We supply limb clinics through specialist dealers, and many of their patients now have a bone-anchored implant in the thigh. We need a complete above-knee prosthetic leg for them, from the implant down to the shoe.

1. 1,500 legs a year, at a works cost of no more than 6,000 euros each.
2. Wearers up to 136 kg. They must be able to kneel with half their weight on the leg.
3. No more than 5 kg, shoe included.
4. The knee bends at least 105 degrees. It resists bending with up to 61 N m and adapts this within each step.
5. 60 hours of ordinary use between charges, from our dealers' 24 V, 1 A supply with a 5.5 x 2.1 mm barrel plug. With the power off, the wearer can still fix the knee straight by hand.
6. It goes under trousers: the knee and calf no wider than 85 mm and no deeper than 90 mm.
7. First size: shoe size 43, knee centre 490 mm above the floor, within 5 mm. The knee centre lies no more than 220 mm below the skin.
8. The implant's abutment stands 58 mm out of the skin. Its stem is 11 mm thick. Its head is 15.95 mm in diameter and 17.5 mm long, with a 30 degree shoulder. It ends in a 13 mm square, 7 mm long, tapering 10 degrees a side.
9. The abutment yields at 105 N m. In a fall the leg must let go before that, whichever way it is bent, and slip in twist at about 15 N m. The wearer resets it by hand.
10. Clinics align and exchange modules on the standard four-sided pyramid with M8 set screws, at least 6 degrees each way.
11. It gives at least 7 mm at heel strike and 10 degrees each way in twist.
12. Outdoor wear from -10 to 40 °C, in rain and sweat, but not under water.

## Design

## What the wearer's weight does lower down

136 kg is 1,334 N. On the ball of the foot this acts about 112 mm ahead of the foot spring's root and bends it with 150 N m. The adapter under the knee stands about 16 mm further forward, which leaves 129 N m there; I size it for 135 N m. Kneeling puts 667 N on the shin. Above the knee I size the parts for the abutment's 105 N m, because a horizontal blow to the foot bends the leg most at the implant.

## Choices that fix the layout

| Problem | Option | At the brief's limits | Result |
|---|---|---|---|
| Resisting 61 N m | Hydraulic cylinder on a 30 mm crank | 52 mm stroke for 120 degrees; 4.1 kN where the lever falls to 15 mm | Its length takes the battery's and board's place |
| | One disc in magnetorheological fluid | Two films at 50 kPa need a 134 mm disc | Too wide |
| | A stack of thin blades in that fluid | 82 films in a 60 mm drum | Chosen |
| Heel shock and twist | Steel coil round a 25 mm rod | 1,500 N at 800 MPa needs 5.2 mm wire | Still needs a torsion spring and a boot |
| | Polyurethane ball round the rod | One piece springs both ways and keeps dust out | Chosen |
| Knee to connector | Tube with two clamps, 30 mm of grip each | About 236 mm from skin to knee | Too long |
| | Two receivers screwed into each other | 197 mm | Chosen |
| Release in a fall | Shear pin | Needs a spare part | Can't be reset by hand |
| | Sprung catch | Pushed shut | Chosen |

## Eighty-two films round the knee axis

Inner blades turn with the shin and outer blades with the thigh. The films work between radii of 18.4 and 23.8 mm. At 50 kPa, 82 × 0.05 × 2π/3 × (23.8³ − 18.4³) gives 62 N m.

Cobalt-iron would allow a thinner core, but the cost aim decides for C10C steel. The 22.48 mm core carries 0.64 mWb at 1.6 T; the films need 0.57 mWb at 0.8 T over 716 mm². The coil has 320 turns at 2 A. The core runs through both side plates at full diameter; the M5 threads in its ends leave 377 mm², which still carry 0.60 mWb.

Eight 2 mm pins at 15 mm radius key the brake to the forks: 61 N m / (8 × 15 mm) is 508 N each. Two 40 x 52 x 7 bearings carry the drum. With the leg forced against its extension stop at 105 N m, the stop at about 33 mm adds 3.2 kN to the wearer's weight. That is 2.3 kN a bearing. The same moment sideways, over the 34 mm between the bearings, gives 3.1 kN, or 3.8 kN with the weight, against 5.5 kN.

A flat spiral spring helps the knee straighten, with an estimated 1.3 N m when straight. Polyurethane bumpers end the travel.

For a flat battery, an 8 mm cross pin slides 4.5 mm and puts its collar in a notch of the drum. Its round collar meets the drum's edge aslant, so 61 N m acts at only about 25 mm: the pin takes 2.4 kN and about 490 MPa in bending. It is hardened 420 steel.

## Letting go before the implant yields

The connector's head rests on a rounded line 12 mm behind the abutment. A roller 45 mm ahead of this line lies under a sprung catch with a 38 degree flank. The springs' 740 N / tan 38° × 45 mm gives 43 N m at first movement; compression and friction bring it to an estimated 52 N m. The wearer's weight adds 1,334 N × 12 mm = 16 N m, so the head trips at about 68 N m, and at 84 N m under twice the weight. A fulcrum further back would make the trip depend more on the weight.

In twist, two balls under 170 N springs sit in dimples at 23 mm radius. The springs alone give 9 N m at first movement; compression and friction bring this to about 15 N m, which adjusters set. Needle thrust bearings carry bending without loading the balls.

## Foot and shock unit

A piston slides and turns in two bushes 77.5 mm apart. With the small coil inside the rod, a ball of 85 Shore A would give 371 N/mm: 7 mm would take 2.7 kN, and the heaviest wearer's own weight would press it only about 3.4 mm. The model still has that ball; it must become one of about 70 Shore A. With the coil it gives an estimated 175 N/mm, so the 8 mm stop is reached near 1,500 N. Its roughly 0.44 N m a degree reaches the 12 degree stop at about 5 N m, below the twist release. Lighter weight classes get softer balls from the same mould: at 80 kg, 100 N/mm together with the coil.

The carbon leaf is 44 x 10 mm at its root: 150 N m / 733 mm³ is 205 MPa; the bend below it sees an estimated 325 MPa. Steel or aluminium springs of this section would be heavier, so the leaves are bought from a laminator.

## Making 1,500 legs

| Pieces | Material | Process | What it asks of the shape |
|---|---|---|---|
| Frame, forks, brake housing, connector head and base | Aluminium 7075-T6 | Milling | Open pockets; 5.2 mm corners in the frame's bays |
| Clamp saddle and cap | Aluminium 6061-T6 | Milling | Split on one plane |
| Shock piston and cylinder | Aluminium 7075-T6 | Turning, then milling | Round bodies; windows from outside |
| Pyramids, spindle, catch, lock pin | Stainless 420, hardened | Turning and milling | Filleted roots |
| Receivers, collet, inner spline | Titanium grade 2 | Turning and milling | Threads reachable from outside |
| Core, side plates | C10C | Turning | Plain steps |
| 83 blades | DC01, 0.2 mm | Stamping | One flat outline for each kind |
| Cover | ASA | Injection moulding | 2.2 mm walls, 3 mm behind the kneeling pad; drafted bosses |
| Ball, bumpers, pad | TPU | Moulding | A straight core for the ball's bore |
| Springs | Spring steel; the collet's in stainless 304 | Coiling; strip winding | Round hooks on the strip |

At 124,500 blades a year, stamping dies pay. Bearings, seals, the coil, battery, leaves, sock and shoe are bought.

## Wires that never cross the knee

The coil belongs to the shin, as do the board and battery. Its leads leave through a side plate and run down a 5 x 3 mm groove in the fork, beside the angle sensor's cable. There are no hoses; the brake is filled once and plugged.

## Assembly and service

The brake is stacked in its housing, set on the frame and closed by the two forks. The core's screws are tightened before the fork screws, and then the chamber is filled under vacuum. The spring is wound in its cap on the bench. Board, battery and cover follow. The shock unit, double receiver and connector join on pyramids, so a clinic can exchange any of these with a 4 mm key. Three screws open the rear panel for the battery.

## Check against the brief

The model doesn't yet have the changes that points 5, 9 and 11 call for: it still has the battery with only 3% to spare, the connector head that opens only when the leg is forced backward, and the harder ball.

1. Volume and cost: not costed; before release the parts must be priced at 1,500 a year against 6,000 euros. C10C, stamped blades and bought leaves serve the aim.
2. 136 kg: to be tested as a whole. Kneeling loads two ribs that bear on the forks: 667 N / 154 mm² is 4.3 MPa.
3. Mass: met as drawn, estimated at 4.4 kg against 5 kg; the new release and any larger battery may together add 0.6 kg at most.
4. Bending: met, 120 degrees. Resistance: 62 N m calculated, to be tested; the margin is only 2%. Adapting within a step: not shown. Sensors and coil are drawn, but the control program and the brake's response time have to be worked out.
5. Charge: 27.8 Wh / 0.45 W is 62 hours, to be tested; long walking days will shorten it. Cold and ageing take more than the 3% to spare, so the battery must grow or the draw fall. The barrel socket fits. Hand lock: drawn, and needs no power; whether the drum's aluminium edge bears the collar's 2.4 kN has to be worked out.
6. Size: met, 74 mm wide and 80 mm deep with the pad.
7. Heights: met, 492 mm and 197 mm unloaded. With the softer ball, half the heaviest wearer's weight presses the shock unit 3.3 mm, which leaves the knee at about 489 mm. Shoe: met, size 43.
8. Abutment: met; a tapered pocket takes the square and a collet grips the shoulder.
9. Release: missed in part. The head opens only when the leg is forced backward under the thigh; sideways and forward bending reach the implant. With the thigh upright, the full weight on the ball of the foot, about 120 mm ahead, would bend it with 160 N m. In its own direction the trip is to be tested: if friction in the catch's guide rose from 0.08 to 0.2, I estimate 102 N m under twice the weight, almost the yield point. Twist slip is to be set and tested. Resetting takes an estimated 15 N m, to be tested. Before any wearer gets the leg, the connector must get a release that opens whichever way it is bent: above the moments measured in walking, so that it doesn't drop the wearer at push-off, and well below 105 N m even with a worn guide and twice the weight on the leg.
10. Alignment: met, 7 degrees fore and aft or sideways, but not both in full at once. On top of the knee it is about 6.5 degrees sideways, where the receiver comes up to the forks.
11. Shock: missed as drawn, where 7 mm takes 2.7 kN; with the softer ball, to be tested. The travel is 8 mm, and for the heaviest wearer 7 mm takes 84 N of preload + 7 × 175 N = 1.31 kN. That is barely under this wearer's weight of 1.33 kN, and the stops come at about 1.5 kN and, in twist, at about 5 N m, so both the travel with the bushes' friction and how hard the stops strike have to be tested, with the ball of each weight class. Twist: met, 12 degrees.
12. Weather: to be tested. Varnished boards, greased plugs and a foam strip keep rain out, not immersion. The ball stiffens in the cold, so its travel must also be measured at -10 °C.

design.py (build123d, millimetres) builds the pieces and their assembly, and ends with product, the parts list, where each made piece names the folder of its shop programs. Its other words: bodies: what moves as one, the first standing still; joins: how the copies of a body hold; joints: a tree, each at 0 in the pose drawn; after: joints that move first; holds_by: the pair that keeps a setting, or hand, or load; stops: copies that meet at the end of a range; followers: pushed along until they touch; springs: their two ends; cables: drawn only; order: each copy with the way it comes from, and how far; show: about six seconds of the product at work; stands: false if it is held, hung or bolted down; flexes: a piece that bends as the hinge; carries: the load of its use; yearly: how many are made in a year; spec: the ratings, loads, sizes and flows of such a product; turn: leaves its place by turning; drives: what moves each axis; tolerances: datums, sizes and fits that matter, by piece. Part 1 of 4:

FILE: design.py
"""Above-knee prosthetic leg: implant connector, double receiver, magnetorheological knee, shock and torsion unit, leaf foot."""

import functools
import math
from bisect import bisect
from itertools import accumulate

from build123d import *


# ---------------------------------------------------------------- alignment and ranges
KNEE_Z, BUILD_HEIGHT = 492, 236  # knee axis above the floor; crest of the top dome to crest of the bottom one
LEAN = 6  # the shin leans back
KNEE_TILT, CONNECTOR_TILT = 4, 4  # set forward at the two upper pyramids
FLEXION = 120
SHOCK_TRAVEL, TORSION, ANKLE_RANGE, RELEASE = 8, 12, (-5, 8), 60
WEARER_KG = 136

# ---------------------------------------------------------------- standard threads and heads
PITCH = {2: 0.4, 3: 0.5, 4: 0.7, 5: 0.8, 6: 1, 8: 1.25}
CLEAR = {2: 2.4, 3: 3.4, 4: 4.5, 5: 5.5, 6: 6.6, 8: 9}
SUNK_HEAD = 2.24  # ISO 10642, times the thread
LEAD_IN = 0.4
PIN_GRIP, PIN_EASE = 0.02, 0.1  # a pressed pin's hole is reamed under size; the second hole of a pinned pair is eased

# ---------------------------------------------------------------- modular pyramid and receiver, from the dome's centre
DOME_R, DOME_FLAT = 25, 23  # the standard four-sided pyramid on its domed seat
PYRAMID_D, PYRAMID_NECK, PYRAMID_FOOT, PYRAMID_TOP, PYRAMID_ANGLE = 18.5, 11.5, 24.6, 35, 14
PYRAMID_HOLE, PYRAMID_ROOT = (6, 6), 1  # diameter, depth; the fillet at its neck
TOP_STEM = (14, 1, 8.5)  # thread, pitch, length
BOTTOM_FLANGE, BOTTOM_EAR, BOTTOM_PILOT, BOTTOM_HOLLOW = (42, 4), 6.2, (14, 3.5), (9, 11)  # diameter, height or depth; the ears' radius
BOTTOM_SCREWS, BOTTOM_WELL = [(x * 10, y * 16) for x in (-1, 1) for y in (-1, 1)], 12  # M5, 2.8 kN each at 135 N m under 8 kN of preload
FOUR_HOLE, PLATE_W, PLATE_R, PLATE_Z = 36, 52, 8, (12, 17)  # the standard four-hole pattern, M6
SET_SCREW, SET_SCREW_L, SET_SCREW_Z, SET_SCREW_TIP = 8, (12, 14), 30.6, 6.8  # the longer screw goes where a tilt draws the pyramid away
RECEIVER_BORE, RECEIVER_SEAT, RECEIVER_D, RECEIVER_TOP, RECEIVER_END = 26, 31, 40, 37.5, 48  # tilts 7 degrees each way
RECEIVER_NECK, RECEIVER_SCALLOP, RECEIVER_ROOF = 35, (14, 2), (33.8, 36.6)  # scallop: radius, depth; the coned end of the pyramid's room
SPIGOT, SPIGOT_BORE = (30, 1.5, 20), 12  # the lower receiver screws into the upper one's sleeve, and is turned there to set the toe-out: thread, pitch, length
SLEEVE_D, SLEEVE_L, SLEEVE_LUG, SLEEVE_SCREW, SLEEVE_EDGE = 38, 20.6, (23.5, 8), (19.5, 5), 1  # lug: x, y; screw: x, z
SLEEVE_SLIT = (1.5, 19)  # width, length
TOP_DOME_Z = 15  # centre of the knee's top dome above the axis
BOTTOM_DOME_Z = TOP_DOME_Z + 2 * DOME_R - BUILD_HEIGHT

# ---------------------------------------------------------------- implant connector, from the underside of its base
CONNECTOR_W, CHEEK_T, BARREL_D, BULGE_Z, CREASE = 52, 3, 62, 19, (23.5, 1, 0.3, 30)  # the line across the bulge: z, its round's diameter, depth, degrees each way
FULCRUM_X, FULCRUM_R, RELIEF = -12, 20, 5  # behind this rounded line the base falls away under the head, by so many degrees
CHEEK = [(-38, 28), (-44, 8.5), (-28, 1.4), (FULCRUM_X, 0), (26.3, 0), (25, -18), (35, -18), (42, 5), (41, 28)]  # x, z
CHEEK_SCREWS = [(-32, 22.5), (35, 22.5)]
HINGE_PIN, FRONT_PIN = ((-35.5, 10), 6, 20), ((30.5, -12), 4, 14)  # place, diameter, length; one of each on either side
TIPPING, HINGE_SLOT = 4.5, 1.8  # degrees that the head tips about the fulcrum, while the hinge pins sink so far in their slot
BASE_X, BASE_T, BASE_PLAY = (-27.5, 25.3), 8, 0.1
RIB_W, RIB_TOP, KNUCKLE_R, KNUCKLE_TAIL = 21, 19.5, 6.4, 3.5
HEAD_BLOCK = [(-36, 28), (-42.5, 8.5), (-33, 3.2), (-29, 6), (-29, BASE_T), (26.3, BASE_T), (26.3, -16.5), (34.5, -16.5), (40, 5), (40, 28)]
HEAD_CAP = [(-36, 28), (40, 28), (40, 43), (-31.5, 43)]
CHANNEL_X, CHANNEL_TOP, CHANNEL_R = (-37, 37), 21.5, 5.2  # the head's room for the rib
# In a fall the head tips about the fulcrum until a roller 45 mm ahead of it has pushed a sprung catch aside, and then swings open on its pins.
# It trips at 52 N m, with 1334 N on the leg at 68 and with twice that at 84 (102 if the guide's friction rose from 0.08 to 0.2); 15 N m shuts it again
STRIKER, STRIKER_BEARING, STRIKER_SEAL = ((33, 4.2), 6, 45), (10, 9, 1.5, 12), (1.5, 8.5, 1.9)  # place, diameter, length; HK0609: outside, width, needle, needles; cord, gland's diameter and width
CATCH_D, CATCH_PLAY, CATCH_X, CATCH_Z, CATCH_BUSH = 14, 0.03, 5, 10, (16, 15)  # the guide is a dry PTFE bush: outside, length
CATCH_NOSE_Z, CATCH_ANGLE, CATCH_RAMP, CATCH_TIP = 7.1, 38, 12, 1  # the holding flank from level, the closing ramp from upright
CATCH_PIN, CATCH_RANGE = (8.4, 3, 20), (-0.15, 2)  # x, diameter, length
CATCH_SPRING = dict(wire=3.1, outer=15.5, active_coils=5, free_length=33.7, fitted_length=28)  # 560 N
INNER_CATCH_SPRING = dict(CATCH_SPRING, wire=1.8, outer=9, active_coils=10, free_length=34.3)  # 180 N; wound the other way, it lies in the first
SPRING_SEAT, CATCH_ADJUSTER, ADJUSTER_ROOM = (2, 5.2), (6, 8), 1  # thickness, spigot; thread, length; half a turn sets the trip by 4 N m
# The spindle slips round in the head at about 15 N m: two sprung balls leave their dimples in its flange.
# Two needle thrust bearings, drawn against each other by its nut, take weight and bending without play, and add under 1 N m
SPINDLE_D, SPINDLE_PLAY, SPINDLE_UNDERCUT, SPINDLE_FLANGE, SPINDLE_DRAIN = 20, 0.03, (2, 0.2, 0.4), (54.2, 5.3), 4  # undercut: DIN 509 E, width, depth, radius
SPINDLE_BUSH, SPINDLE_NUT, SPINDLE_NUT_HOLES = (23, 10), (34.8, 5.5, 1), (4, 14, 3)  # outside, length; outside, height, pitch; pin spanner holes: diameter, radius, depth
THRUST_D, THRUST_WASHER, THRUST_CAGE, THRUST_ROOM = 35, 1, 2, 35.4  # AXK2035 between two AS2035
SEAL_CORD, FLANGE_GAP, NUT_SEAL = 1.5, 1.2, (52, 2, 46.6)  # an O-ring under the flange seals the bearings; one in its rim brakes the clamp nut: the groove's root, width, underside
DETENT_BALL, DETENT_SPOTS, DIMPLE_D, DIMPLE_ANGLE, DIMPLE_HOLE = 8, [(16.4, 16.5), (-16.4, -16.5)], 6.6, 82, (3, 4)
DETENT_SPRING = dict(wire=1.6, outer=8, active_coils=8, free_length=26.3, fitted_length=21)  # 170 N
DETENT_ADJUSTER, DETENT_FLOOR = (8, 8), 16  # thread, length; set from below with the head open
BOSS_D, BOSS_PITCH, BOSS_ROOT, BOSS_TOP, BOSS_RELIEF = 36, 1.5, 33.6, 65, 3
COLLET_Z, COLLET_D, COLLET_SLIT = (47, 59, 67), (16.2, 17.4, 30), (1, 1.5)  # foot, start of the cone, top; the fingers' bore and outside, top; slit and the ring left
COLLET_ANGLE, COLLET_ROOM, COLLET_FINGERS, COLLET_LIP = 15, (18.2, 24), 8, (0.35, 1.2)  # steep enough to let go; the bores round fingers and spring; lip: height, lead-in
COLLET_SPRING = dict(wire=1.6, outer=23.4, active_coils=2.5, free_length=22, fitted_length=9.5)  # lifts the collet off its cone as the nut is undone
NUT_Z, NUT_ROOF, NUT_HOLE, NUT_EDGE, FLUTES, FLUTE_R, FLUTE_DEPTH = (44, 71), 4, 17, 3, 6, 11, 2.5
NUT_RECESS = (54.6, 50)  # rides on the O-ring in the spindle's flange: diameter, top
ABUTMENT_D, ABUTMENT_TOP, ABUTMENT_HEAD = 11, 98, (15.95, 47, 64.5)  # head: diameter, ends
ABUTMENT_SQUARE, SQUARE_TAPER, SQUARE_CORNERS = (13, 7), 10, (14.5, 11.2)  # size, length; degrees a side; across its turned corners at both ends
ABUTMENT_SHOULDER, ABUTMENT_BLEND = 30, 6
SQUARE_R, SQUARE_ROOT, SQUARE_ROOM = 3.2, 0.5, 0.5  # its pocket in the spindle, which it seats in by its taper alone

# ---------------------------------------------------------------- brake, about the knee axis
DRUM_R, DRUM_W, BLOCK_X, BLOCK_Z, BLOCK_FILLET = 30, 41, 18.5, 32, 4
TAIL_ANGLE, TAIL_R, TAIL_RELIEF = 45, 35.5, 3.2  # extension stop, forward of straight down
INNER_BLADES, OUTER_BLADES, BLADE_T, FILM = 42, 41, 0.2, 0.027
FILM_R = (18.4, 23.8)  # at 2 A the core carries 1.6 T and the 82 films of magnetorheological fluid 0.8; they shear at 50 to 53 kPa and brake with 62 to 65 N m
BLADE_PLAY, CHAMBER = 0.2, 18.9
OUTER_TEETH, OUTER_GROOVE_R, OUTER_GROOVE_AT = 18, 1.5, 23.25
INNER_TEETH, INNER_GROOVE_R, INNER_GROOVE_AT = 18, 2.1, 19.65
TOOTH_PLAY, LAND_PLAY = 0.02, 0.1  # the teeth leave the braked knee 0.3 degrees of backlash
CORE_D, CORE_PILOT, CORE_PILOT_END, CORE_ROOM, CORE_SCREW, CORE_TAP, CORE_SCREW_SUNK = 22.5, 10, 16.3, 0.05, (5, 12), 9.5, 0.3
CORE_PLAY = 0.02  # the core runs through the side plates at its full section, and the flux crosses this close fit
COIL_W, COIL_D, LEAD_AT, LEAD_HOLE = 18.8, 26.5, 12.8, 2
PLATE_D, PLATE_T, PLATE_RIM_T, PLATE_TAPER = 46.6, 5.5, 3.5, (18.7, 19.7)
STATIC_SEAL, GLAND_W, GLAND_DEPTH = (32.5, 1), 1.5, 0.78  # O-ring: bore, cord; squeezed 22%, and 13% at the limits
SPLINE_BORE = 26.9
KEY_PINS, KEY_PIN, KEY_PIN_AT, KEY_PIN_IN, KEY_PIN_EASE = 4, (2, 12), 15, 4, 0.03  # on each side they key spline, plate and fork, with 510 N each at 61 N m; IN: the spline; EASE: in the plate
SEAL_BORE, SEAL_W, SEAL_LIP, SEAL_PRESS, SEAL_LEAD_IN = 49.6, 3.4, 0.4, (0.15, 0.05), 0.2  # leaves the bearing its shoulder from 50; PRESS: on the rim, in the bore
FILL_PORT, FILL_PORTS = (4, 4), [(DRUM_R, -6, 0), (DRUM_R, 6, 0)]  # one fills, the other draws the air off: thread, length of the plug
BEARING_D, BEARING_OD, BEARING_W, BEARING_BALL, BEARING_BALLS = 40, 52, 7, 3, 46
BEARING_SEAT, HUB_D, HUB_FLOAT = BEARING_OD - 0.01, BEARING_D - 0.03, 0.2  # M6; the hubs slide in and are bonded, and only the spring fork's has its shoulder on the ring

# ---------------------------------------------------------------- forks, spring, angle sensor and lock
FORK_Y, FORK_T, RIM_R, RIM_END, FORK_FRONT_R = 21, 5.5, 34, 15, 30
FORK_LEG = [(-21.5, -25), (-17.5, -41), (-17.5, -56), (26, -56), (28.5, -6)]  # x, z
FORK_SCREWS, FORK_SCREW_DEPTH, FORK_DOWELS, DOWEL = [(-8.5, -48), (18, -48)], 9, [(-13, -37), (22, -36)], (4, 10)
HUB_BORE, HUB_MOUTH, HUB_SHOULDER, WEB_Y, HUB_BOSS = 36, (42, 23), 43, 17.5, 19
SPRING_FORK_EASES, SENSOR_FORK_EASES, LOCK_GUIDE = (0, PIN_EASE), (0.2, 0.2), 8.1  # the dowels place the spring fork; the other floats on them, and is bedded in retaining compound
ARM_SLOT, ARM_FOOT, ARM_RISER, ARM_Y = (23, 31), (23.6, 30.4, 11), 2.5, (24.6, 26.8, 28.4)  # radii; radii, width; seat, underside, top
ARM_SCREW, ARM_DOWEL, ARM_DOWEL_X, ARM_DOWEL_EASE = (0, 28.2), (2, 6), 3.4, 0.03
KIDNEY_AT, KIDNEY_W, KIDNEY_DEPTH, KIDNEYS = 25.5, 5, 3, [(16, 16), (-45, 27)]  # start and sweep in degrees
CABLE_GROOVE = (0.5, 5, 3)  # x, width, depth
SPRING_STRIP, SPRING_R, SPRING_TURNS, SPRING_PITCH, SPRING_Y, SPRING_PRELOAD = (1.2, 10), 7.2, 6, 1.65, FORK_Y, 112  # a flat spiral
SPRING_BEND, SPRING_TANG, SPRING_ANGLE, TANG_SLOT, ARBOR_D, ARBOR_L = 3.4, 3, 62, 1.6, 12, 7.3
CAP_D, CAP_WALL, CAP_TOP, CAP_CROWN, CAP_WINDOW = 38.4, 1.2, 32.4, (18, 1.2), -80  # the spring's fixed tang passes through the window, which runs from this angle to the horn
CAP_EDGE, HORN_TOP = 0.6, 29.4
SENSOR_Y, SENSOR_D, SENSOR_T, SENSOR_SCREW, MAGNET, MAGNET_Y = 21.5, 24, 1, 7.2, (6, 2.5), 25
LOCK_ANGLE, LOCK_AT, LOCK_D, LOCK_COLLAR, LOCK_TRAVEL, LOCK_END = 18, 34.3, 8, (13.6, 4), 4.5, (5, 4)
LOCK_GROOVE_D, LOCK_PLAY, LOCK_ROOT, DETENT_Y, DETENT_DEPTH = 14, 0.3, 0.6, 12, 0.5
LOCK_OVERRUN = 3  # groove and notch run on past straight, so that the stop takes the load and not the lock
BUTTON_D, BUTTON_H, BUTTON_Y, BUTTON_CROWN = 13, 7, 24, 1.2
PLUNGER_D, PLUNGER_L, PLUNGER_BALL, PLUNGER_STROKE = 4, 9, 2.5, 0.8

# ---------------------------------------------------------------- frame and electrics
FRAME_FRONT, FRAME_WAIST, FRAME_BACK, FRAME_END, SADDLE_GAP = 24, 19, -19, -182, 0.6
FRAME_SIDE = [(28, -18), (28, -36), (FRAME_FRONT, -43), (FRAME_FRONT, -112), (FRAME_WAIST, -123), (FRAME_WAIST, -161), (15.5, -172), (15.5, FRAME_END),
              (-14, FRAME_END), (-14, -160), (FRAME_BACK, -122), (FRAME_BACK, -40), (-23, -36.5), (-23, -18)]
BAY_W, BAY_R, BOARD_BAY, BATTERY_BAY = 36, 5.2, (-58, -103, 17), (-118, -173, 12)  # top, bottom, floor
SIDE_WINDOW, FRONT_WINDOWS = (2.5, -80, 23, 34), [(-69, 10, 14), (-90, 24, 12)]  # x, z, width, height; z, width, height
BOARD_X, BOARD_T, BOARD_Z, BOARD_W, BOARD_TAB, BOARD_PLAY = -13, 1.2, (-40.5, -109), 34, (20, -59), 1
BOARD_SCREWS = [(-6.5, -44.5), (6.5, -44.5), (-12, -105.5), (12, -105.5)]  # y, z
BATTERY, BATTERY_PAD, BATTERY_PAD_T = (42.5, 34.5, 53), (30, 46), 1
CUSHION, CUSHION_T = (16, 30), 5  # the rear panel squeezes it by a third, and so holds the battery
GASKET, GASKET_T, GASKET_AT = (32, 3), 2.5, 3  # the rear panel's top edge presses it, and so keeps rain off the board; AT: along the frame's slope
EXTENSION_BUMPER, FLEXION_BUMPER = (4, 5, 31), (-15, -24, -37.5, 12)  # thickness, height, length; front, back, floor, width
BUMPER_PROUD, BUMPER_POCKET = 0.6, (35, 2.1)  # past 45 N m the tail lands on the frame at both ends of the pocket: length, corner
GAUGE, GAUGE_Z, GAUGE_Y, GAUGE_X = (5, 9, 0.2), -72, 13, -14
LED_Z, LIGHT_PIPE, POWER_Z, POWER_D, POWER_X, SWITCH_H = -44.5, (3, 9.5), -54, 7.6, -23.5, 5
POWER_FACE, POWER_SKIN, POWER_GAP = 4, 0.6, 0.4  # the button's height, its diaphragm, and the gap over the switch
SOCKET_Z, SOCKET_X, SOCKET_WELL = -73, -29.5, 13
SOCKET_TAB, TETHER, TETHER_STUD = (7, 12.5), (12.5, 3.6, 3.9, 1), (2.4, 3.4)  # tab: width, reach; strap: length, width, underside, thickness; shank, barb
VIBRATOR = (10, 3, -79.5)  # diameter, thickness, z

# ---------------------------------------------------------------- knee cover, about the knee axis
WALL, SEAM_GAP, DRAFT = 2.2, 0.1, 1
COVER_END, COVER_MID = -183, 3
COVER_ROWS = [  # z, back, front, half width, fullness (front, back)
    (34, -6, 17, 21.5, (3.6, 4)), (31.8, -12, 23.5, 26.4, (3.6, 4)), (29, -18, 28.5, 30, (3.6, 4)), (24.5, -24, 33.5, 33, (3.5, 4)),
    (17.5, -29.5, 37.8, 35.3, (3.4, 4)), (8, -33.2, 40.7, 36.6, (3.4, 4)), (-2, -34, 41.5, 37, (3.3, 4)), (-12, -32, 41.2, 36.7, (3.3, 4)),
    (-22, -27.5, 40.4, 36, (3.2, 4)), (-32, -24.5, 39.5, 35.4, (3.2, 4)), (-42, -24.5, 38.6, 34.8, (3.1, 4)), (-58, -28.5, 37.2, 33.9, (3.1, 3.6)),
    (-72, -33, 36, 33.1, (3, 3.2)), (-88, -35, 34.6, 32.2, (3, 3)), (-105, -34, 33.1, 31.2, (3, 3)), (-125, -31.5, 31.3, 30, (3, 3)),
    (-155, -27.5, 28.3, 28, (3.1, 3.1)), (COVER_END, -24, 25, 26, (3.2, 3.2))]
HUMP_ROWS = [(-100, -26, 15), (-112, -33.5, 20.5), (-124, -36.5, 21.5), (-140, -37, 21.5), (-160, -37, 21.5), (-173, -36, 21.5), (-179, -32.5, 19.5), (COVER_END, -27.5, 17)]  # z, back, half width
SEAM = [(26.7, 50), (26.7, -58), (22, -200)]  # y, z of the side shells' edge
FRONT_START, FRONT_NOTCH, PANEL_TOP = RIM_END + 0.4, 23.5, -39
SCOOP = [(-44, -23), (-20, -22.5), (0, -23.5), (14, -25.5), (20, -34), (14, -43), (-4, -52), (-22, -66), (-36, -84), (-50, -60)]  # x, z of its floor
SCOOP_Y, SCOOP_SLOPE, SCOOP_FLARE = 30.5, 3.5, 8
STUDS, STUD_D, STUD_L, POST_D = [(25.5, 0, FORK_Y + FORK_T), (2, -111, FORK_Y), (2, -177.5, FORK_Y)], 3.5, 5, 4  # x, z, seat; the lower two bottom in the frame
GRIP_D, GRIP_L, GRIP_BORE = 6, STUD_L, 3  # the rubber sleeves that grip the studs
KNEE_RIB_Y, KNEE_RIB_T, KNEE_RIB_Z, KNEE_RIB_GAP = 22.5, 1.1, (-55, 15), 0.03  # in kneeling these ribs bear on the forks
KNEE_WALL, KNEE_SILL = 3, -57  # the front shell between them, behind the pad; a cross rib on the frame under the pad's lower edge
FRONT_SCREWS, PANEL_SCREWS = [(FRAME_FRONT, 0, -49.5), (FRAME_WAIST, 0, -152)], [(FRAME_BACK, -16, -53), (FRAME_BACK, 16, -53), (FRAME_BACK, 0, -114)]
WELL_D, WELL_WALL, WELL_FLOOR = 6.4, 1.5, 2
PAD = [(-22, 21), (22, 21), (22, -6), (17, -58), (-17, -58), (-22, -6)]  # y, z
PAD_T, PAD_CORNER, PAD_RELIEF, PAD_BORDER, PAD_PITCH, PAD_BAND, PAD_RIDGE = 1, 7, 0.5, 2, 6, -44, 1.2
BADGE_W = 16
STEP_SEAM, SHELL_DIMPLE = (-168, 0.8, 0.4), (3, 0.3)  # the stepped line low on the front: z, width, depth; at the knee's axis in each side shell: ball's radius, depth

# ---------------------------------------------------------------- shock and torsion unit, heights from the knee axis
SHOCK_HEAD_D, SHOCK_HEAD_END, SCALLOP_R, SCALLOP_DEPTH = 43, -214, 24, 2
BALL_Z, BALL_D, COLLAR_D, NECK_D, BALL_END = -238, 56, 41.6, 37, -261.5
BAND_Z, BAND_W, BAND_T = (-221, -261), 6, 0.7
CYLINDER_D, CYLINDER_END, CYLINDER_LIP, RIB_PITCH, RIB_GROOVE, RIBS = 40, -350, (45, 1.5), 3, (1.3, 0.6), (range(8), range(16, 28))  # plain around the pin's windows
ROD_D, ROD_END, ROD_ROOT, ROD_BORE, PISTON_SHOULDER = 25, -335, 2.5, 17, -229
BUSH_OD, BUSH_L, BUSH_Z, BUSH_STOP_D = 28, 20, (-259.5, -337), 27  # 77.5 apart, so that the rod slides under a load on the toes
TORSION_PIN, TORSION_PIN_Z, WINDOW_R, PLUG_BORE = (6, 38), -296, 2.2, 32.4  # the clamp shuts the pin's windows, on plain lands and with sealant
PLUG, PLUG_HOLES, VENT = (34, 1.5, 6), (4, 12, 4), (2, 8, 0.2)  # thread, pitch, length; pin spanner holes: diameter, radius, depth; the hole, its membrane's diameter and thickness
SHOCK_SPRING = dict(wire=2.6, outer=16, active_coils=9, free_length=46, fitted_length=42)  # 21 N a mm, beside the ball's 350
CLAMP_Z, CLAMP_H, CLAMP_W, CLAMP_BACK, CLAMP_SPLIT, CLAMP_GAP, CLAMP_D, CLAMP_EAR = -305.5, 39, 58, -45, -6, 0.8, 47, 6
CLAMP_CORNER, CLAMP_EDGE, CLAMP_BEVEL, CLAMP_BAND = 5, 3, 1.5, (1, -8, 9)  # the sides' sunk band: depth, from, to
CLAMP_SCREW_Y, CLAMP_SCREW_PITCH, CLAMP_TAP = 25, 12, 11
LEAF_X, LEAF_T, LEAF_W, LEAF_TOP, LEAF_TAP, BACKING_T = -27, 10, 44, -290, 21, 5
LEAF_ROWS, LEAF_SCREW_Y = {8: -297.5, 6: -317.5}, 14.5  # thread and height; an M8 takes 4 kN at push-off under 12 kN of preload, and 12.3 of its 29 kN at the ultimate load

# ---------------------------------------------------------------- foot, from the floor under the knee
INSOLE_Z, INSOLE_SLOPE = 21, 2.5
LEAF_BEND = [(3.5, 125, 10), (0, 86, 10), (5, 62, 10), (24, 46, 10), (58, 35, 9)]  # x, z, thickness
KEEL, KEEL_T, TOE = (98, 140), 7, [(165, 6.5, 5.5), (190, 2.3, 4.5), (212, 3.5, 4)]  # flat on the heel leaf; x, height over the shell's floor, thickness
FOREFOOT_W, TOE_SPLIT, FOOT_BOLTS = 56, (3.5, 119), (14, (108, 130))
HEEL_LEAF, HEEL_WEDGE, WEDGE_W = (-38, 140, 44, 6), (22, 84), 40  # from, to, width, thickness; from, to
SHELL_ROWS = [(-49, -31, 31, -4, 104, (3, 5), 36), (0, -33, 33, 2, 104, (3, 5), 36), (45, -35, 34, 8, 92, (2.6, 5), 33), (75, -38, 37, 7, 75, (2.4, 5), 31),
              (110, -42, 40, 5, 63, (2.4, 5), 28), (150, -45, 44, 3, 52, (2.6, 5), 25), (178, -44, 44, 3, 45, (2.8, 5), 24), (226, -38, 40, 4, 41, (2.8, 4), 23)]
SHELL_ENDS, SHELL_WALL, SHELL_TOP = (27, 30), 2.6, 71
HEEL_LIP, HEEL_PLAY = (-22, 3), 0.3  # the shell hooks over the heel leaf: front, thickness
SOCK_ROWS, SOCK_ENDS = [(-24, -24, 24, 63, 73, (3, 3), 68), (2, -26.5, 26.5, 63, 77, (4, 4), 69), (26, -25, 25, 63, 75, (3, 3), 69), (52, -21, 21, 63, 72, (3, 3), 68)], (12, 14)
SHOE_ROWS = [(-56, -38, 38, -24, 118, (3, 6), 22), (0, -40, 40, -16, 118, (3, 6), 22), (45, -42, 41, -8, 106, (2.6, 6), 22), (70, -44, 43, -4, 93, (2.4, 6), 22),
             (100, -48, 46, -4, 81, (2.4, 6), 22), (140, -52, 50, -2, 68, (2.5, 6), 23), (175, -52, 51, 2, 63, (2.7, 5), 26), (239, -44, 47, 5, 66, (2.8, 4), 30)]
SHOE_ENDS, SHOE_WALL, WELT = (32, 34), 2.5, 1.5
SOLE_LINE = [(-70, 26), (20, 25), (70, 20), (168, 21), (186, 38), (208, 54), (222, 80)]
COLLAR = [(-70, 84), (-44, 78), (-28, 70), (-8, 57), (22, 67), (48, 88), (58, 125)]
OVERLAYS = [[(-70, 62), (-30, 50), (-12, 44), (-34, 15), (-70, 15)], [(-22, 15), (50, 80), (62, 110), (180, 75), (172, 52), (76, 64), (48, 15), (32, 15), (38, 44), (26, 42), (4, 15)], [(56, 15), (62, 37), (120, 32), (186, 34), (180, 15)]]
EYELETS = [(62, 84), (59, 77.5)]
TOE_BAND, MUDGUARD_RIBS = [(160, 15), (178, 42), (200, 60), (210, 80), (220, 80), (207, 53), (186, 37), (170, 15)], [76, 90, 104, 118, 132, 146]
HEEL_TAB = [(-53, 56), (-52, 72), (-47, 84), (-39, 89)]
TONGUE_W, TONGUE_X, LACE_D, LACE_W, LACE_X, TREAD_PITCH = 40, 42, 3.5, 30, [68, 86, 104, 122, 140, 158], 22

UP, DOWN, FORWARD, BACKWARD, NEAR, FAR = (0, 0, 1), (0, 0, -1), (1, 0, 0), (-1, 0, 0), (0, -1, 0), (0, 1, 0)
JST = {2.5: ("XH", 3, 2.4, 5.75, 9.8), 2: ("PH", 2, 1.9, 4.5, 8), 1: ("SH", 1, 2, 2.9, 6.3)}  # by pitch: series, amperes, length beyond the ways, width, mated height
SOCKETS = {  # y, z, side of the board, ways, pitch
    "Battery": (7, -98, BACKWARD, 3, 2.5), "Charge": (-8, -98, BACKWARD, 2, 2), "Coil": (10, -74, FORWARD, 2, 2),
    "Angle": (10, -84, FORWARD, 4, 1), "Gauge": (-8, -72, FORWARD, 8, 1), "Vibrator": (-10, -90, FORWARD, 2, 1)}
ON, UNDER = (Align.CENTER, Align.CENTER, Align.MIN), (Align.CENTER, Align.CENTER, Align.MAX)


# ================================================================ common features
def sin(degrees):
    return math.sin(math.radians(degrees))


def cos(degrees):
    return math.cos(math.radians(degrees))


def tan(degrees):
    return math.tan(math.radians(degrees))


def around(radius, count, start=0):
    return [(radius * cos(start + k * 360 / count), radius * sin(start + k * 360 / count)) for k in range(count)]


def turned(*profile):
    """The solid of a profile of (radius, z) about Z."""
    with BuildPart() as part:
        with BuildSketch(Plane.XZ):
            Polygon(*profile, align=None)
        revolve(axis=Axis.Z)
    return part.part


def across(profile, width):
    """The solid of a profile of (x, z), width wide about y = 0."""
    with BuildPart() as part:
        with BuildSketch(Plane.XZ):
            Polygon(*profile, align=None)
        extrude(amount=width / 2, both=True)
    return part.part


def drill(places, out, d, depth, sink=0):
    """Holes that open toward out; sink is the diameter of a 90 degree countersink."""
    mouth = [(sink / 2, 0), (d / 2, (d - sink) / 2)] if sink else [(d / 2, 0)]
    tool = turned((0, 0), *mouth, (d / 2, -depth), (0, -depth))
    with Locations(*[Plane(place, z_dir=out) for place in places]):
        add(tool, mode=Mode.SUBTRACT)


def tap(places, out, size, depth):
    """Blind threads, drilled two pitches deeper."""
    drill(places, out, size, depth)
    drill(places, out, size - PITCH[size], depth + 2 * PITCH[size])


def disc(d, high, bore=0):
    return turned((bore / 2, 0), (d / 2, 0), (d / 2, high), (bore / 2, high))


def coil_spring(sizes):
    return disc(sizes["outer"], sizes["fitted_length"], sizes["outer"] - 2 * sizes["wire"])


def on_side(spots, y):
    return [(x, y, z) for x, z in spots]


# ================================================================ lofted bodies
def outline(x, y0, y1, z0, z1, n, mid):
    """The section across X at x: y0 to y1 wide at height mid, z0 to z1 high. n: 2 an ellipse, 6 nearly square, as (above, below)."""
    y, half, halves = (y0 + y1) / 2, (y1 - y0) / 2, []
    for high, power in zip((z1 - mid, z0 - mid), n):
        turns = [k * math.pi / 400 for k in range(401)]
        rise = [abs(math.sin(t)) ** (2 / power) if 0 < k < 400 else 0 for k, t in enumerate(turns)]
        fine = [Vector(x, y + half * math.copysign(abs(math.cos(t)) ** (2 / power), math.cos(t)), mid + high * r) for t, r in zip(turns, rise)]
        run = [0, *accumulate((b - a).length for a, b in zip(fine, fine[1:]))]
        spots = [(bisect(run, s := run[-1] * k / 12) - 1, s) for k in range(1, 12)]
        points = [fine[0], *(fine[i] + (fine[i + 1] - fine[i]) * ((s - run[i]) / (run[i + 1] - run[i])) for i, s in spots), fine[-1]]
        ways = [Vector(0, 0, way * high).normalized() * (run[-1] / 12) for way in (1, -1)]
        halves.append(Edge.make_spline(points, ways, parameters=list(range(13)), scale=False))
    return Wire(halves)


def rounded(row, depth):
    """Rows that close an end with a dome."""
    x, y0, y1, z0, z1, n, mid = row
    y, out = (y0 + y1) / 2, []
    for f in (0.12, 0.2, 0.3, 0.4, 0.5, 0.6, 0.7, 0.8, 0.87, 0.93, 0.97, 0.99, 1):
        out.append((x + depth * (1 - math.sqrt(1 - f * f)), y + (y0 - y) * f, y + (y1 - y) * f, mid + (z0 - mid) * f, mid + (z1 - mid) * f, n, mid))
    return out


def even(rows, count):
    """Rows at even steps, on curves that pass through the given ones and never overshoot them."""
    flat = [(*r[:5], *r[5], r[6]) for r in rows]
    steps = [math.hypot(b[0] - a[0], max(abs(v - u) for u, v in zip(a[1:5], b[1:5]))) for a, b in zip(flat, flat[1:])]
    rates = [[(v - u) / h for u, v in zip(a, b)] for a, b, h in zip(flat, flat[1:], steps)]
    slopes = [rates[0], *([2 * p * q / (p + q) if p * q > 0 else 0 for p, q in zip(a, b)] for a, b in zip(rates, rates[1:])), rates[-1]]
    out = []
    for i in range(count):
        s, k = i * sum(steps) / (count - 1), 0
        while k < len(steps) - 1 and s > steps[k]:
            s, k = s - steps[k], k + 1
        t, h = s / steps[k], steps[k]
        r = [(1 + 2 * t) * (1 - t) ** 2 * a + t * (1 - t) ** 2 * h * p + t * t * (3 - 2 * t) * b + t * t * (t - 1) * h * q for a, b, p, q in zip(flat[k], flat[k + 1], slopes[k], slopes[k + 1])]
        out.append((*r[:5], (r[5], r[6]), r[7]))
    return out


def body(rows, wall=0.0, ends=(), count=28, at=Plane.XY):
    """A smooth solid along X through rows (x, y0, y1, z0, z1, n, mid). With wall: the room inside it. ends: the depths of the domes that close it."""
    if ends:
        rows = rounded(rows[0], ends[0]) + rows[1:-1] + rounded(rows[-1], -ends[1])[::-1]
    rows = even(rows, count)
    return Solid.make_loft([at * outline(*r) for r in (inset(rows, wall) if wall else rows)])


def inset(rows, wall):
    """The rows of a surface that lies wall further in, square to the four lines that the rows draw."""
    sides = []
    for i, way in ((1, 1), (2, -1), (3, 1), (4, -1)):
        line = []
        for k, r in enumerate(rows):
            a, b = rows[max(k - 1, 0)], rows[min(k + 1, len(rows) - 1)]
            slant = math.atan2(b[i] - a[i], b[0] - a[0])
            line.append((r[0] - way * wall * math.sin(slant), r[i] + way * wall * math.cos(slant)))
        sides.append(line)
    x0, x1 = max(s[0][0] for s in sides), min(s[-1][0] for s in sides)
    out = []
    for r in rows:
        x = x0 + (x1 - x0) * (r[0] - rows[0][0]) / (rows[-1][0] - rows[0][0])
        sizes = []
        for line in sides:
            k = min(max(bisect([p[0] for p in line], x), 1), len(line) - 1)
            (xa, a), (xb, b) = line[k - 1], line[k]
            sizes.append(a + (b - a) * (x - xa) / (xb - xa))
        out.append((x, *sizes, *r[5:]))
    return out


# ================================================================ pyramids and receivers
def on_dome(radius):
    return math.sqrt(DOME_R**2 - radius**2)


def pyramid_half(z):
    return PYRAMID_NECK / 2 + (z - PYRAMID_FOOT) * tan(PYRAMID_ANGLE)


def dome(base, top=DOME_FLAT):
    with BuildPart() as part:
        with BuildSketch(Plane.XZ):
            Circle(DOME_R)
            with Locations((0, base)):
                Rectangle(DOME_R, top - base, align=Align.MIN, mode=Mode.INTERSECT)
        revolve(axis=Axis.Z)
    return part.part


def pyramid():
    r, neck, top = PYRAMID_D / 2, PYRAMID_NECK / 2, pyramid_half(PYRAMID_TOP)
    with BuildPart() as part:
        add(turned((0, DOME_FLAT), (r, DOME_FLAT), (r, PYRAMID_TOP - 1), (r - 1, PYRAMID_TOP), (0, PYRAMID_TOP)))
        for plane in (Plane.XZ, Plane.YZ):
            with BuildSketch(plane):
                Polygon((PYRAMID_D, PYRAMID_FOOT), (PYRAMID_D, PYRAMID_TOP), (top, PYRAMID_TOP), (neck, PYRAMID_FOOT), align=None)
                fillet(vertices().sort_by(Axis.X)[0], PYRAMID_ROOT)
                mirror(about=Plane.YZ)
            extrude(amount=PYRAMID_D, both=True, mode=Mode.SUBTRACT)
        drill([(0, 0, PYRAMID_TOP)], UP, *PYRAMID_HOLE)
    return part.part


def stem(z, d, pitch, length):
    """A threaded stem down from a shoulder at z, with its relief."""
    r, root, relief = d / 2, d / 2 - 0.8 * pitch, 2 * pitch
    return turned((0, z), (root, z), (root, z - relief), (r, z - relief), (r, z - length + pitch / 2), (r - pitch / 2, z - length), (0, z - length))


def make_top_pyramid():
    """Its faces are milled to a mark taken with the stem tight in its own housing; it is then locked there at 60 N m with compound, four times what the twist release lets through."""
    with BuildPart() as part:
        add(pyramid())
        add(stem(DOME_FLAT, *TOP_STEM))
    return part.part


BOTTOM_SEAT = BOTTOM_DOME_Z - FRAME_END
BOTTOM_FACE = BOTTOM_SEAT + BOTTOM_FLANGE[1]


def make_bottom_pyramid():
    """Its flange is bolted flat under the frame."""
    (pilot, length), (x, y), rim = BOTTOM_PILOT, BOTTOM_SCREWS[-1], (BOTTOM_WELL - 5 * SUNK_HEAD) / 2
    r, end = pilot / 2 - 0.05, BOTTOM_SEAT - length
    with BuildPart() as part:
        with BuildSketch(Plane.XY.offset(BOTTOM_SEAT)):
            RectangleRounded(2 * (x + BOTTOM_EAR), 2 * (y + BOTTOM_EAR), BOTTOM_EAR)
            Circle(BOTTOM_FLANGE[0] / 2)
            fillet(vertices().filter_by(lambda v: abs(math.hypot(v.X, v.Y) - BOTTOM_FLANGE[0] / 2) < 0.01 and abs(v.Y) > 1), 5.2)
        extrude(amount=BOTTOM_FLANGE[1])
        add(dome(BOTTOM_FACE))
        add(pyramid())
        add(turned((0, end), (r - LEAD_IN, end), (r, end + LEAD_IN), (r, BOTTOM_SEAT), (0, BOTTOM_SEAT)))
        drill([(0, 0, end)], DOWN, *BOTTOM_HOLLOW)
        drill([(x, y, BOTTOM_FACE + rim) for x, y in BOTTOM_SCREWS], DOWN, BOTTOM_WELL, DOME_FLAT - BOTTOM_FACE)
        drill([(x, y, BOTTOM_FACE + rim) for x, y in BOTTOM_SCREWS], UP, CLEAR[5], BOTTOM_FLANGE[1] + rim, sink=BOTTOM_WELL)
    return part.part


FOUR_HOLES = [(x * FOUR_HOLE / 2, y * FOUR_HOLE / 2) for x in (-1, 1) for y in (-1, 1)]


def make_four_hole_pyramid():
    with BuildPart() as part:
        with BuildSketch(Plane.XY.offset(PLATE_Z[0])):
            RectangleRounded(PLATE_W, PLATE_W, PLATE_R)
        extrude(amount=PLATE_Z[1] - PLATE_Z[0])
        add(dome(PLATE_Z[1]))
        add(pyramid())
        drill([(x, y, PLATE_Z[1]) for x, y in FOUR_HOLES], UP, CLEAR[6], 6, sink=6 * SUNK_HEAD)
    return part.part


RECEIVER_RIM = on_dome(RECEIVER_SEAT / 2)
SET_SCREW_WAYS = [Vector(x, y, -sin(PYRAMID_ANGLE)) for x, y in around(cos(PYRAMID_ANGLE), 4)]
SET_SCREW_SPOTS = [Vector(x, y, SET_SCREW_Z) for x, y in around(pyramid_half(SET_SCREW_Z), 4)]


def receiver_socket(depth):
    """The spherical seat, the room for the pyramid, and four M8 threads square to its faces."""
    Sphere(DOME_R, mode=Mode.SUBTRACT)
    Cylinder(RECEIVER_BORE / 2, depth, align=ON, mode=Mode.SUBTRACT)
    for spot, way in zip(SET_SCREW_SPOTS, SET_SCREW_WAYS):
        drill([spot + way * 20], way, SET_SCREW, 20)


def receiver_flank(d, top):
    """A cone that leans half as much as the set screws, up to diameter d at top."""
    return [(0, RECEIVER_RIM), (d / 2 - (top - RECEIVER_RIM - 0.5) * tan(PYRAMID_ANGLE / 2) - 0.5, RECEIVER_RIM), (d / 2 - (top - RECEIVER_RIM - 0.5) * tan(PYRAMID_ANGLE / 2), RECEIVER_RIM + 0.5), (d / 2, top)]


def receiver_body(top):
    """The ring with the set screws, scalloped between them, and its neck up to top."""
    r, neck, (scallop, deep), widest = RECEIVER_D / 2, RECEIVER_NECK / 2, RECEIVER_SCALLOP, RECEIVER_TOP - 5
    with BuildPart() as part:
        add(turned(*receiver_flank(RECEIVER_D, widest), (neck, widest + r - neck), (neck, top), (0, top)))
        with BuildSketch():
            with PolarLocations(r + scallop - deep, 4, 45):
                Circle(scallop)
        extrude(amount=top, mode=Mode.SUBTRACT)
    return part.part


def make_lower_receiver():
    (d, pitch, length), (eaves, ridge), bore = SPIGOT, RECEIVER_ROOF, SPIGOT_BORE / 2
    with BuildPart() as part:
        add(receiver_body(RECEIVER_TOP))
        add(mirror(stem(-RECEIVER_TOP, d, pitch, length), Plane.XY, mode=Mode.PRIVATE))
        receiver_socket(eaves)
        add(turned((0, eaves), (RECEIVER_BORE / 2, eaves), (bore, ridge), (bore, RECEIVER_TOP + length), (0, RECEIVER_TOP + length)), mode=Mode.SUBTRACT)
    return part.part


SLEEVE_Z = (RECEIVER_END - SLEEVE_L / 2, RECEIVER_END + SLEEVE_L / 2)
SLEEVE_SCREWS = [(x * SLEEVE_SCREW[0], RECEIVER_END + z * SLEEVE_SCREW[1]) for x in (-1, 1) for z in (-1, 1)]
SLEEVE_SEAT = SLEEVE_LUG[1] - 0.5


def make_upper_receiver():
    """Its sleeve is slit through both lugs, and four screws pinch it on the spigot's thread."""
    (low, top), (slit, length) = SLEEVE_Z, SLEEVE_SLIT
    with BuildPart() as part:
        with BuildSketch(Plane.XY.offset(low)):
            Circle(SLEEVE_D / 2)
            Rectangle(2 * SLEEVE_LUG[0], 2 * SLEEVE_LUG[1])
            fillet(vertices().filter_by(lambda v: 1 < abs(v.Y) and abs(v.X) < SLEEVE_D / 2), 3.2)
        extrude(amount=SLEEVE_L)
        chamfer(faces().sort_by(Axis.Z)[-1].edges(), SLEEVE_EDGE)
        add(receiver_body(low))
        receiver_socket(RECEIVER_TOP)
        drill([(0, 0, top)], UP, SPIGOT[0], top - RECEIVER_TOP)
        with Locations((0, 0, top)):
            Box(2 * SLEEVE_D, slit, length, align=UNDER, mode=Mode.SUBTRACT)
        drill(on_side(SLEEVE_SCREWS, SLEEVE_D / 2), FAR, 7.5, SLEEVE_D / 2 - SLEEVE_SEAT)
        drill(on_side(SLEEVE_SCREWS, 0), NEAR, CLEAR[4], SLEEVE_D)
        drill(on_side(SLEEVE_SCREWS, 0), FAR, 4, SLEEVE_D)
    return part.part


# ================================================================ implant connector
INSIDE_W, CHANNEL_W, HEAD_TOP = CONNECTOR_W - 2 * CHEEK_T, RIB_W + 2 * BASE_PLAY, HEAD_CAP[2][1]
LEDGE_Z = HINGE_PIN[0][1] + HINGE_SLOT + KNUCKLE_R + BASE_PLAY
CATCH_APEX = STRIKER[0][0] - (STRIKER[1] / 2 - (CATCH_NOSE_Z - STRIKER[0][1]) * cos(CATCH_ANGLE)) / sin(CATCH_ANGLE)
CATCH_SEAT = CATCH_X - CATCH_SPRING["fitted_length"]
CATCH_FLOOR, CATCH_ROOM = CATCH_SEAT - SPRING_SEAT[0] - ADJUSTER_ROOM, CATCH_BUSH[0] - 0.25
STRIKER_SEAT_Y = INSIDE_W / 2 - STRIKER_BEARING[1] - 0.2
FLANGE_Z, THRUST_H = HEAD_TOP + FLANGE_GAP, THRUST_CAGE + 2 * THRUST_WASHER
FLANGE_TOP, WEB_TOP = FLANGE_Z + SPINDLE_FLANGE[1], FLANGE_Z - THRUST_H
WEB_UNDER = WEB_TOP - SPINDLE_BUSH[1] - 0.2
SPINDLE_END, JOURNAL_Z = WEB_UNDER - THRUST_H - SPINDLE_NUT[1], WEB_UNDER - THRUST_H + THRUST_WASHER
STRIKER_STEPS = [(STRIKER_BEARING[0] - PIN_GRIP, STRIKER_SEAT_Y), (STRIKER_SEAL[1], STRIKER_SEAT_Y - STRIKER_SEAL[2]), (STRIKER[1] + 0.3, 0)]  # diameter, floor
SQUARE_Z = (ABUTMENT_HEAD[1] - SQUARE_ROOM - ABUTMENT_SQUARE[1], ABUTMENT_HEAD[1] - SQUARE_ROOM)
DIMPLE_DEPTH = DIMPLE_D / 2 / tan(DIMPLE_ANGLE / 2)
DETENT_Z = FLANGE_Z + DIMPLE_DEPTH - DETENT_BALL / 2 / sin(DIMPLE_ANGLE / 2)
DETENT_STROKE = DETENT_Z + DETENT_BALL / 2 - FLANGE_Z
DETENT_SEAT = DETENT_Z - math.sqrt(DETENT_BALL**2 - (DETENT_SPRING["outer"] - 2 * DETENT_SPRING["wire"]) ** 2) / 2 - DETENT_SPRING["fitted_length"]
COLLET_SEAT = COLLET_Z[1] - COLLET_SPRING["fitted_length"]

def cheek():
    with BuildPart() as part:
        with BuildSketch(Plane.XZ.offset(INSIDE_W / 2)):
            Polygon(*CHEEK, align=None)
            fillet(vertices().filter_by(lambda v: v.Y < -1), 5)
            fillet(vertices().filter_by(lambda v: -1 < v.Y < 10), 3)
        extrude(amount=CHEEK_T, dir=NEAR)
        with BuildPart():  # the barrel shows through the cheek and ends in a ball
            with BuildSketch(Plane.YZ):
                with Locations((0, BULGE_Z)):
                    Circle(BARREL_D / 2)
                    Rectangle(BARREL_D, BARREL_D, align=(Align.CENTER, Align.MIN))
                Rectangle(BARREL_D, CHEEK[0][1], align=Align.MIN, mode=Mode.INTERSECT)
            revolve(axis=Axis.Z)
            split(bisect_by=Plane.XZ.offset(CONNECTOR_W / 2))
        z, round_d, deep, sweep = CREASE
        with BuildSketch(Plane.XZ.rotated((0, 0, 270 - sweep))):
            with Locations((BARREL_D / 2 - deep + round_d / 2, z)):
                Circle(round_d / 2)
        revolve(axis=Axis.Z, revolution_arc=2 * sweep, mode=Mode.SUBTRACT)
        with Locations(*[Rot(0, 0, 270 + side * sweep) * Pos(BARREL_D / 2 - deep + round_d / 2, 0, z) for side in (-1, 1)]):
            Sphere(0.49 * round_d, mode=Mode.SUBTRACT)
        drill(on_side(CHEEK_SCREWS, -CONNECTOR_W / 2), NEAR, CLEAR[3], CHEEK_T, sink=3 * SUNK_HEAD)
        for k, (spot, d, _) in enumerate((FRONT_PIN, HINGE_PIN)):
            drill(on_side([spot], -CONNECTOR_W / 2), NEAR, d + k * PIN_EASE, CHEEK_T)
    return part.part


def make_outer_cheek():
    return cheek()


def make_inner_cheek():
    return mirror(cheek(), Plane.XZ)


def make_connector_base():
    """The head stands on the plate, from the fulcrum forward; the rib holds the catch and ends in the hinge's knuckle, whose tail stops the open head."""
    (back, front), (x, z), r = BASE_X, HINGE_PIN[0], KNUCKLE_R
    with BuildPart() as part:
        with BuildSketch(Plane.XZ):
            Polygon((x + r * cos(260), z - HINGE_SLOT + r * sin(260)), (back, 0), (front, 0), (front, RIB_TOP), (back, RIB_TOP), (back - 3.5, z + r), (x, z + r), align=None)
            fillet(vertices().filter_by(lambda v: x < v.X < back - 1), CHANNEL_R)
            with Locations((x, z - HINGE_SLOT / 2)):
                SlotCenterToCenter(HINGE_SLOT, 2 * r, rotation=90)
            with Locations(Pos(x, z) * Rot(0, 0, RELEASE)):
                Polygon((0, 0), (r * cos(75), r * sin(75)), (-KNUCKLE_TAIL, LEDGE_Z - z), (r * cos(150), r * sin(150)), align=None)
            with Locations((x, z - HINGE_SLOT / 2 - PIN_EASE / 2)):
                SlotCenterToCenter(HINGE_SLOT - PIN_EASE, HINGE_PIN[1] + PIN_EASE, rotation=90, mode=Mode.SUBTRACT)
        extrude(amount=RIB_W / 2, both=True)
        with BuildSketch(Plane.XZ):
            Polygon((back, 0), (front, 0), (front, BASE_T), (FULCRUM_X, BASE_T), (back, BASE_T - (FULCRUM_X - back) * tan(RELIEF)), align=None)
            fillet(vertices().filter_by(lambda v: abs(v.X - FULCRUM_X) < 0.01), FULCRUM_R)
        extrude(amount=INSIDE_W / 2 - 2 * BASE_PLAY, both=True)
        drill([(x, y, 0) for x, y in FOUR_HOLES], DOWN, 6, BASE_T)
        drill([(front, 0, CATCH_Z)], FORWARD, CATCH_ROOM, front - CATCH_FLOOR)
        drill([(front, 0, CATCH_Z)], FORWARD, CATCH_BUSH[0], CATCH_BUSH[1], sink=CATCH_BUSH[0] + 0.6)
        drill([(CATCH_FLOOR, 0, CATCH_Z)], FORWARD, CATCH_ADJUSTER[0], 25)
        drill([(CATCH_PIN[0], -RIB_W / 2, CATCH_Z)], NEAR, CATCH_PIN[1] - PIN_GRIP, RIB_W)
    return part.part


def make_catch(stock=0):
    """Along z from its back, with x downward. The flank holds the striker; the steep ramp lets the head be pushed shut again. stock: what is left for grinding."""
    r, apex, nose = (CATCH_D - CATCH_PLAY) / 2 + stock, CATCH_APEX - CATCH_X, CATCH_Z - CATCH_NOSE_Z
    with BuildPart() as part:
        with BuildSketch(Plane.XZ):
            Polygon((-CATCH_D, 0), (CATCH_D, 0), (CATCH_D, apex - (CATCH_D - nose) / tan(CATCH_ANGLE)), (nose, apex), (-CATCH_D, apex - (CATCH_D + nose) * tan(CATCH_RAMP)), align=None)
            fillet(vertices().sort_by(Axis.Y)[-1], CATCH_TIP)
            with Locations((0, CATCH_PIN[0] - CATCH_X + sum(CATCH_RANGE) / 2)):
                SlotOverall(CATCH_RANGE[1] - CATCH_RANGE[0] + CATCH_PIN[1], CATCH_PIN[1] + PIN_EASE, rotation=90, mode=Mode.SUBTRACT)
        extrude(amount=CATCH_D, both=True)
        add(turned((0, 0), (r - 0.3 - stock, 0), (r, 0.3 + stock), (r, apex), (0, apex)), mode=Mode.INTERSECT)
    return part.part


def make_spring_seat():
    r, (t, spigot) = CATCH_SPRING["outer"] / 2, SPRING_SEAT
    return turned((0, 0), (r - 0.3, 0), (r, 0.3), (r, t), (spigot / 2, t), (spigot / 2, 2 * t - 0.5), (spigot / 2 - 0.5, 2 * t), (0, 2 * t))


def make_catch_spring():
    return coil_spring(CATCH_SPRING)


def make_inner_catch_spring():
    return coil_spring(INNER_CATCH_SPRING)


def make_connector_head():
    cap, (back, front) = HEAD_CAP[0][1], CHANNEL_X
    with BuildPart() as part:
        add(across(HEAD_BLOCK, INSIDE_W))
        add(across(HEAD_CAP, CONNECTOR_W))
        with Locations((0, 0, cap)):
            Cylinder(BARREL_D / 2, HEAD_TOP - cap, align=ON)
        with BuildSketch(Plane.XY.offset(CHANNEL_TOP)):
            with Locations((back, 0)):
                RectangleRounded(front - back, CHANNEL_W, CHANNEL_R, align=(Align.MIN, Align.CENTER))
        extrude(amount=-HEAD_TOP, mode=Mode.SUBTRACT)
        with Locations((0, 0, LEDGE_Z)):  # the knuckle's tail meets this ledge
            Box(BARREL_D, CHANNEL_W, HEAD_TOP, align=(Align.MAX, Align.CENTER, Align.MAX), mode=Mode.SUBTRACT)
        with Locations((0, 0, 0)):  # a key reaches the front set screw between the lugs
            Box(BARREL_D, CHANNEL_W, HEAD_TOP, align=(Align.MIN, Align.CENTER, Align.MAX), mode=Mode.SUBTRACT)
        drill([(0, 0, HEAD_TOP)], UP, THRUST_ROOM, HEAD_TOP - WEB_TOP)
        drill([(0, 0, WEB_TOP)], UP, SPINDLE_BUSH[0], WEB_TOP, sink=SPINDLE_BUSH[0] + 2 * LEAD_IN)
        drill([(0, 0, 0)], DOWN, THRUST_ROOM, WEB_UNDER)
        drill([(x, y, HEAD_TOP) for x, y in DETENT_SPOTS], UP, DETENT_BALL + 0.2, HEAD_TOP - DETENT_FLOOR)
        drill([(x, y, BASE_T) for x, y in DETENT_SPOTS], DOWN, DETENT_ADJUSTER[0], DETENT_FLOOR - BASE_T)
        for out in (NEAR, FAR):
            tap(on_side(CHEEK_SCREWS, out[1] * INSIDE_W / 2), out, 3, 6)
            for spot, d, _ in (HINGE_PIN, FRONT_PIN):
                drill(on_side([spot], out[1] * INSIDE_W / 2), out, d - PIN_GRIP, INSIDE_W / 2)
            for d, y in STRIKER_STEPS:
                drill(on_side(STRIKER[:1], out[1] * INSIDE_W / 2), out, d, INSIDE_W / 2 - y)
    return part.part


def square_half(z):
    return ABUTMENT_SQUARE[0] / 2 - (ABUTMENT_HEAD[1] - z) * tan(SQUARE_TAPER)


def collet_radius(z):
    return COLLET_D[2] / 2 - (COLLET_Z[2] - z) * tan(COLLET_ANGLE)


def make_spindle(stock=0):
    """Takes the abutment, the collet and the nut; what runs in round the stem runs out through its drain. stock: what is left on the journal for grinding."""
    neck, flange, boss, root, drain = SPINDLE_D / 2, SPINDLE_FLANGE[0] / 2, BOSS_D / 2, BOSS_ROOT / 2, SPINDLE_DRAIN / 2
    journal, (fingers, room), (groove, width, low), (undercut, deep, corner) = neck - SPINDLE_PLAY / 2, (d / 2 for d in COLLET_ROOM), NUT_SEAL, SPINDLE_UNDERCUT
    with BuildPart() as part:
        with BuildSketch(Plane.XZ):
            Polygon((drain, SPINDLE_END), (neck - 0.7, SPINDLE_END), (neck, SPINDLE_END + 0.7), (neck, JOURNAL_Z), (journal + stock, JOURNAL_Z + 0.5), (journal + stock, FLANGE_Z - undercut - stock / tan(15)),
                    (journal - deep, FLANGE_Z - undercut + deep / tan(15)), (journal - deep, FLANGE_Z), (flange, FLANGE_Z),
                    (flange, low), (groove / 2, low), (groove / 2, low + width), (flange, low + width), (flange, FLANGE_TOP),
                    (root, FLANGE_TOP), (root, FLANGE_TOP + BOSS_RELIEF), (boss, FLANGE_TOP + BOSS_RELIEF), (boss, BOSS_TOP - 1), (boss - 1, BOSS_TOP), (collet_radius(BOSS_TOP), BOSS_TOP),
                    (room, BOSS_TOP - (collet_radius(BOSS_TOP) - room) / tan(COLLET_ANGLE)), (room, COLLET_SEAT), (fingers, COLLET_SEAT), (fingers, SQUARE_Z[1]), (drain, SQUARE_Z[1]), align=None)
            fillet(vertices().filter_by(lambda v: abs(v.Y - FLANGE_Z) < 0.01 and v.X < neck), corner)
        revolve(axis=Axis.Z)
        with BuildPart(mode=Mode.SUBTRACT):  # takes the abutment's square
            for z in SQUARE_Z:
                with BuildSketch(Plane.XY.offset(z)):
                    RectangleRounded(2 * square_half(z), 2 * square_half(z), SQUARE_R)
            loft(ruled=True)
            fillet(edges().group_by(Axis.Z)[0], SQUARE_ROOT)
        with Locations(*[(x, y, FLANGE_Z) for x, y in DETENT_SPOTS]):
            Cone(DIMPLE_D / 2, 0, DIMPLE_DEPTH, align=ON, mode=Mode.SUBTRACT)
            Cylinder(DIMPLE_HOLE[0] / 2, DIMPLE_HOLE[1], align=ON, mode=Mode.SUBTRACT)
    return part.part


def make_spindle_nut():
    (d, high, _), bore, (hole, radius, depth) = SPINDLE_NUT, SPINDLE_D / 2, SPINDLE_NUT_HOLES
    with BuildPart() as part:
        add(turned((bore, 0), (d / 2 - 0.5, 0), (d / 2, 0.5), (d / 2, high), (bore, high)))
        drill([(x, y, 0) for x, y in around(radius, 2)], DOWN, hole, depth)
    return part.part


def make_detent_spring():
    return coil_spring(DETENT_SPRING)


def make_collet():
    """The fingers' lips snap over the abutment's shoulder; the nut drives them down the cone, where they can't open, and they press its tapered square home."""
    (low, cone, top), (bore, sleeve, rim), (lip, lead) = COLLET_Z, (d / 2 for d in COLLET_D), COLLET_LIP
    grip, shoulder = ABUTMENT_HEAD[0] / 2, ABUTMENT_HEAD[2]
    with BuildPart() as part:
        add(turned((bore, low), (sleeve, low), (sleeve, cone), (collet_radius(cone), cone), (rim, top), (grip, top), (grip - lip, top - lead),
                   (grip - lip, shoulder + lip / tan(ABUTMENT_SHOULDER)), (grip, shoulder), (grip, cone), (bore, cone - 1)))
        with BuildSketch(Plane.XY.offset(low + COLLET_SLIT[1])):
            with PolarLocations(0, COLLET_FINGERS // 2, angular_range=180):
                Rectangle(BOSS_D, COLLET_SLIT[0])
        extrude(amount=top - low, mode=Mode.SUBTRACT)
    return part.part


def make_collet_spring():
    return coil_spring(COLLET_SPRING)


def make_clamp_nut():
    (low, top), r, thread, roof, (recess, step) = NUT_Z, BARREL_D / 2, BOSS_D / 2, NUT_Z[1] - NUT_ROOF, NUT_RECESS
    with BuildPart() as part:
        add(turned((recess / 2 + 0.4, low), (r - 0.5, low), (r, low + 0.5), (r, top), (NUT_HOLE / 2, top), (NUT_HOLE / 2, roof), (thread, roof), (thread, step + 0.5), (thread + 0.5, step),
                   (recess / 2, step), (recess / 2, low + 1)))
        fillet(edges().group_by(Axis.Z)[-1].sort_by(SortBy.LENGTH)[-1], NUT_EDGE)
        with BuildSketch(Plane.XY.offset(low)):
            with PolarLocations(r + FLUTE_R - FLUTE_DEPTH, FLUTES, 30):
                Circle(FLUTE_R)
        extrude(amount=top - low, mode=Mode.SUBTRACT)
    return part.part
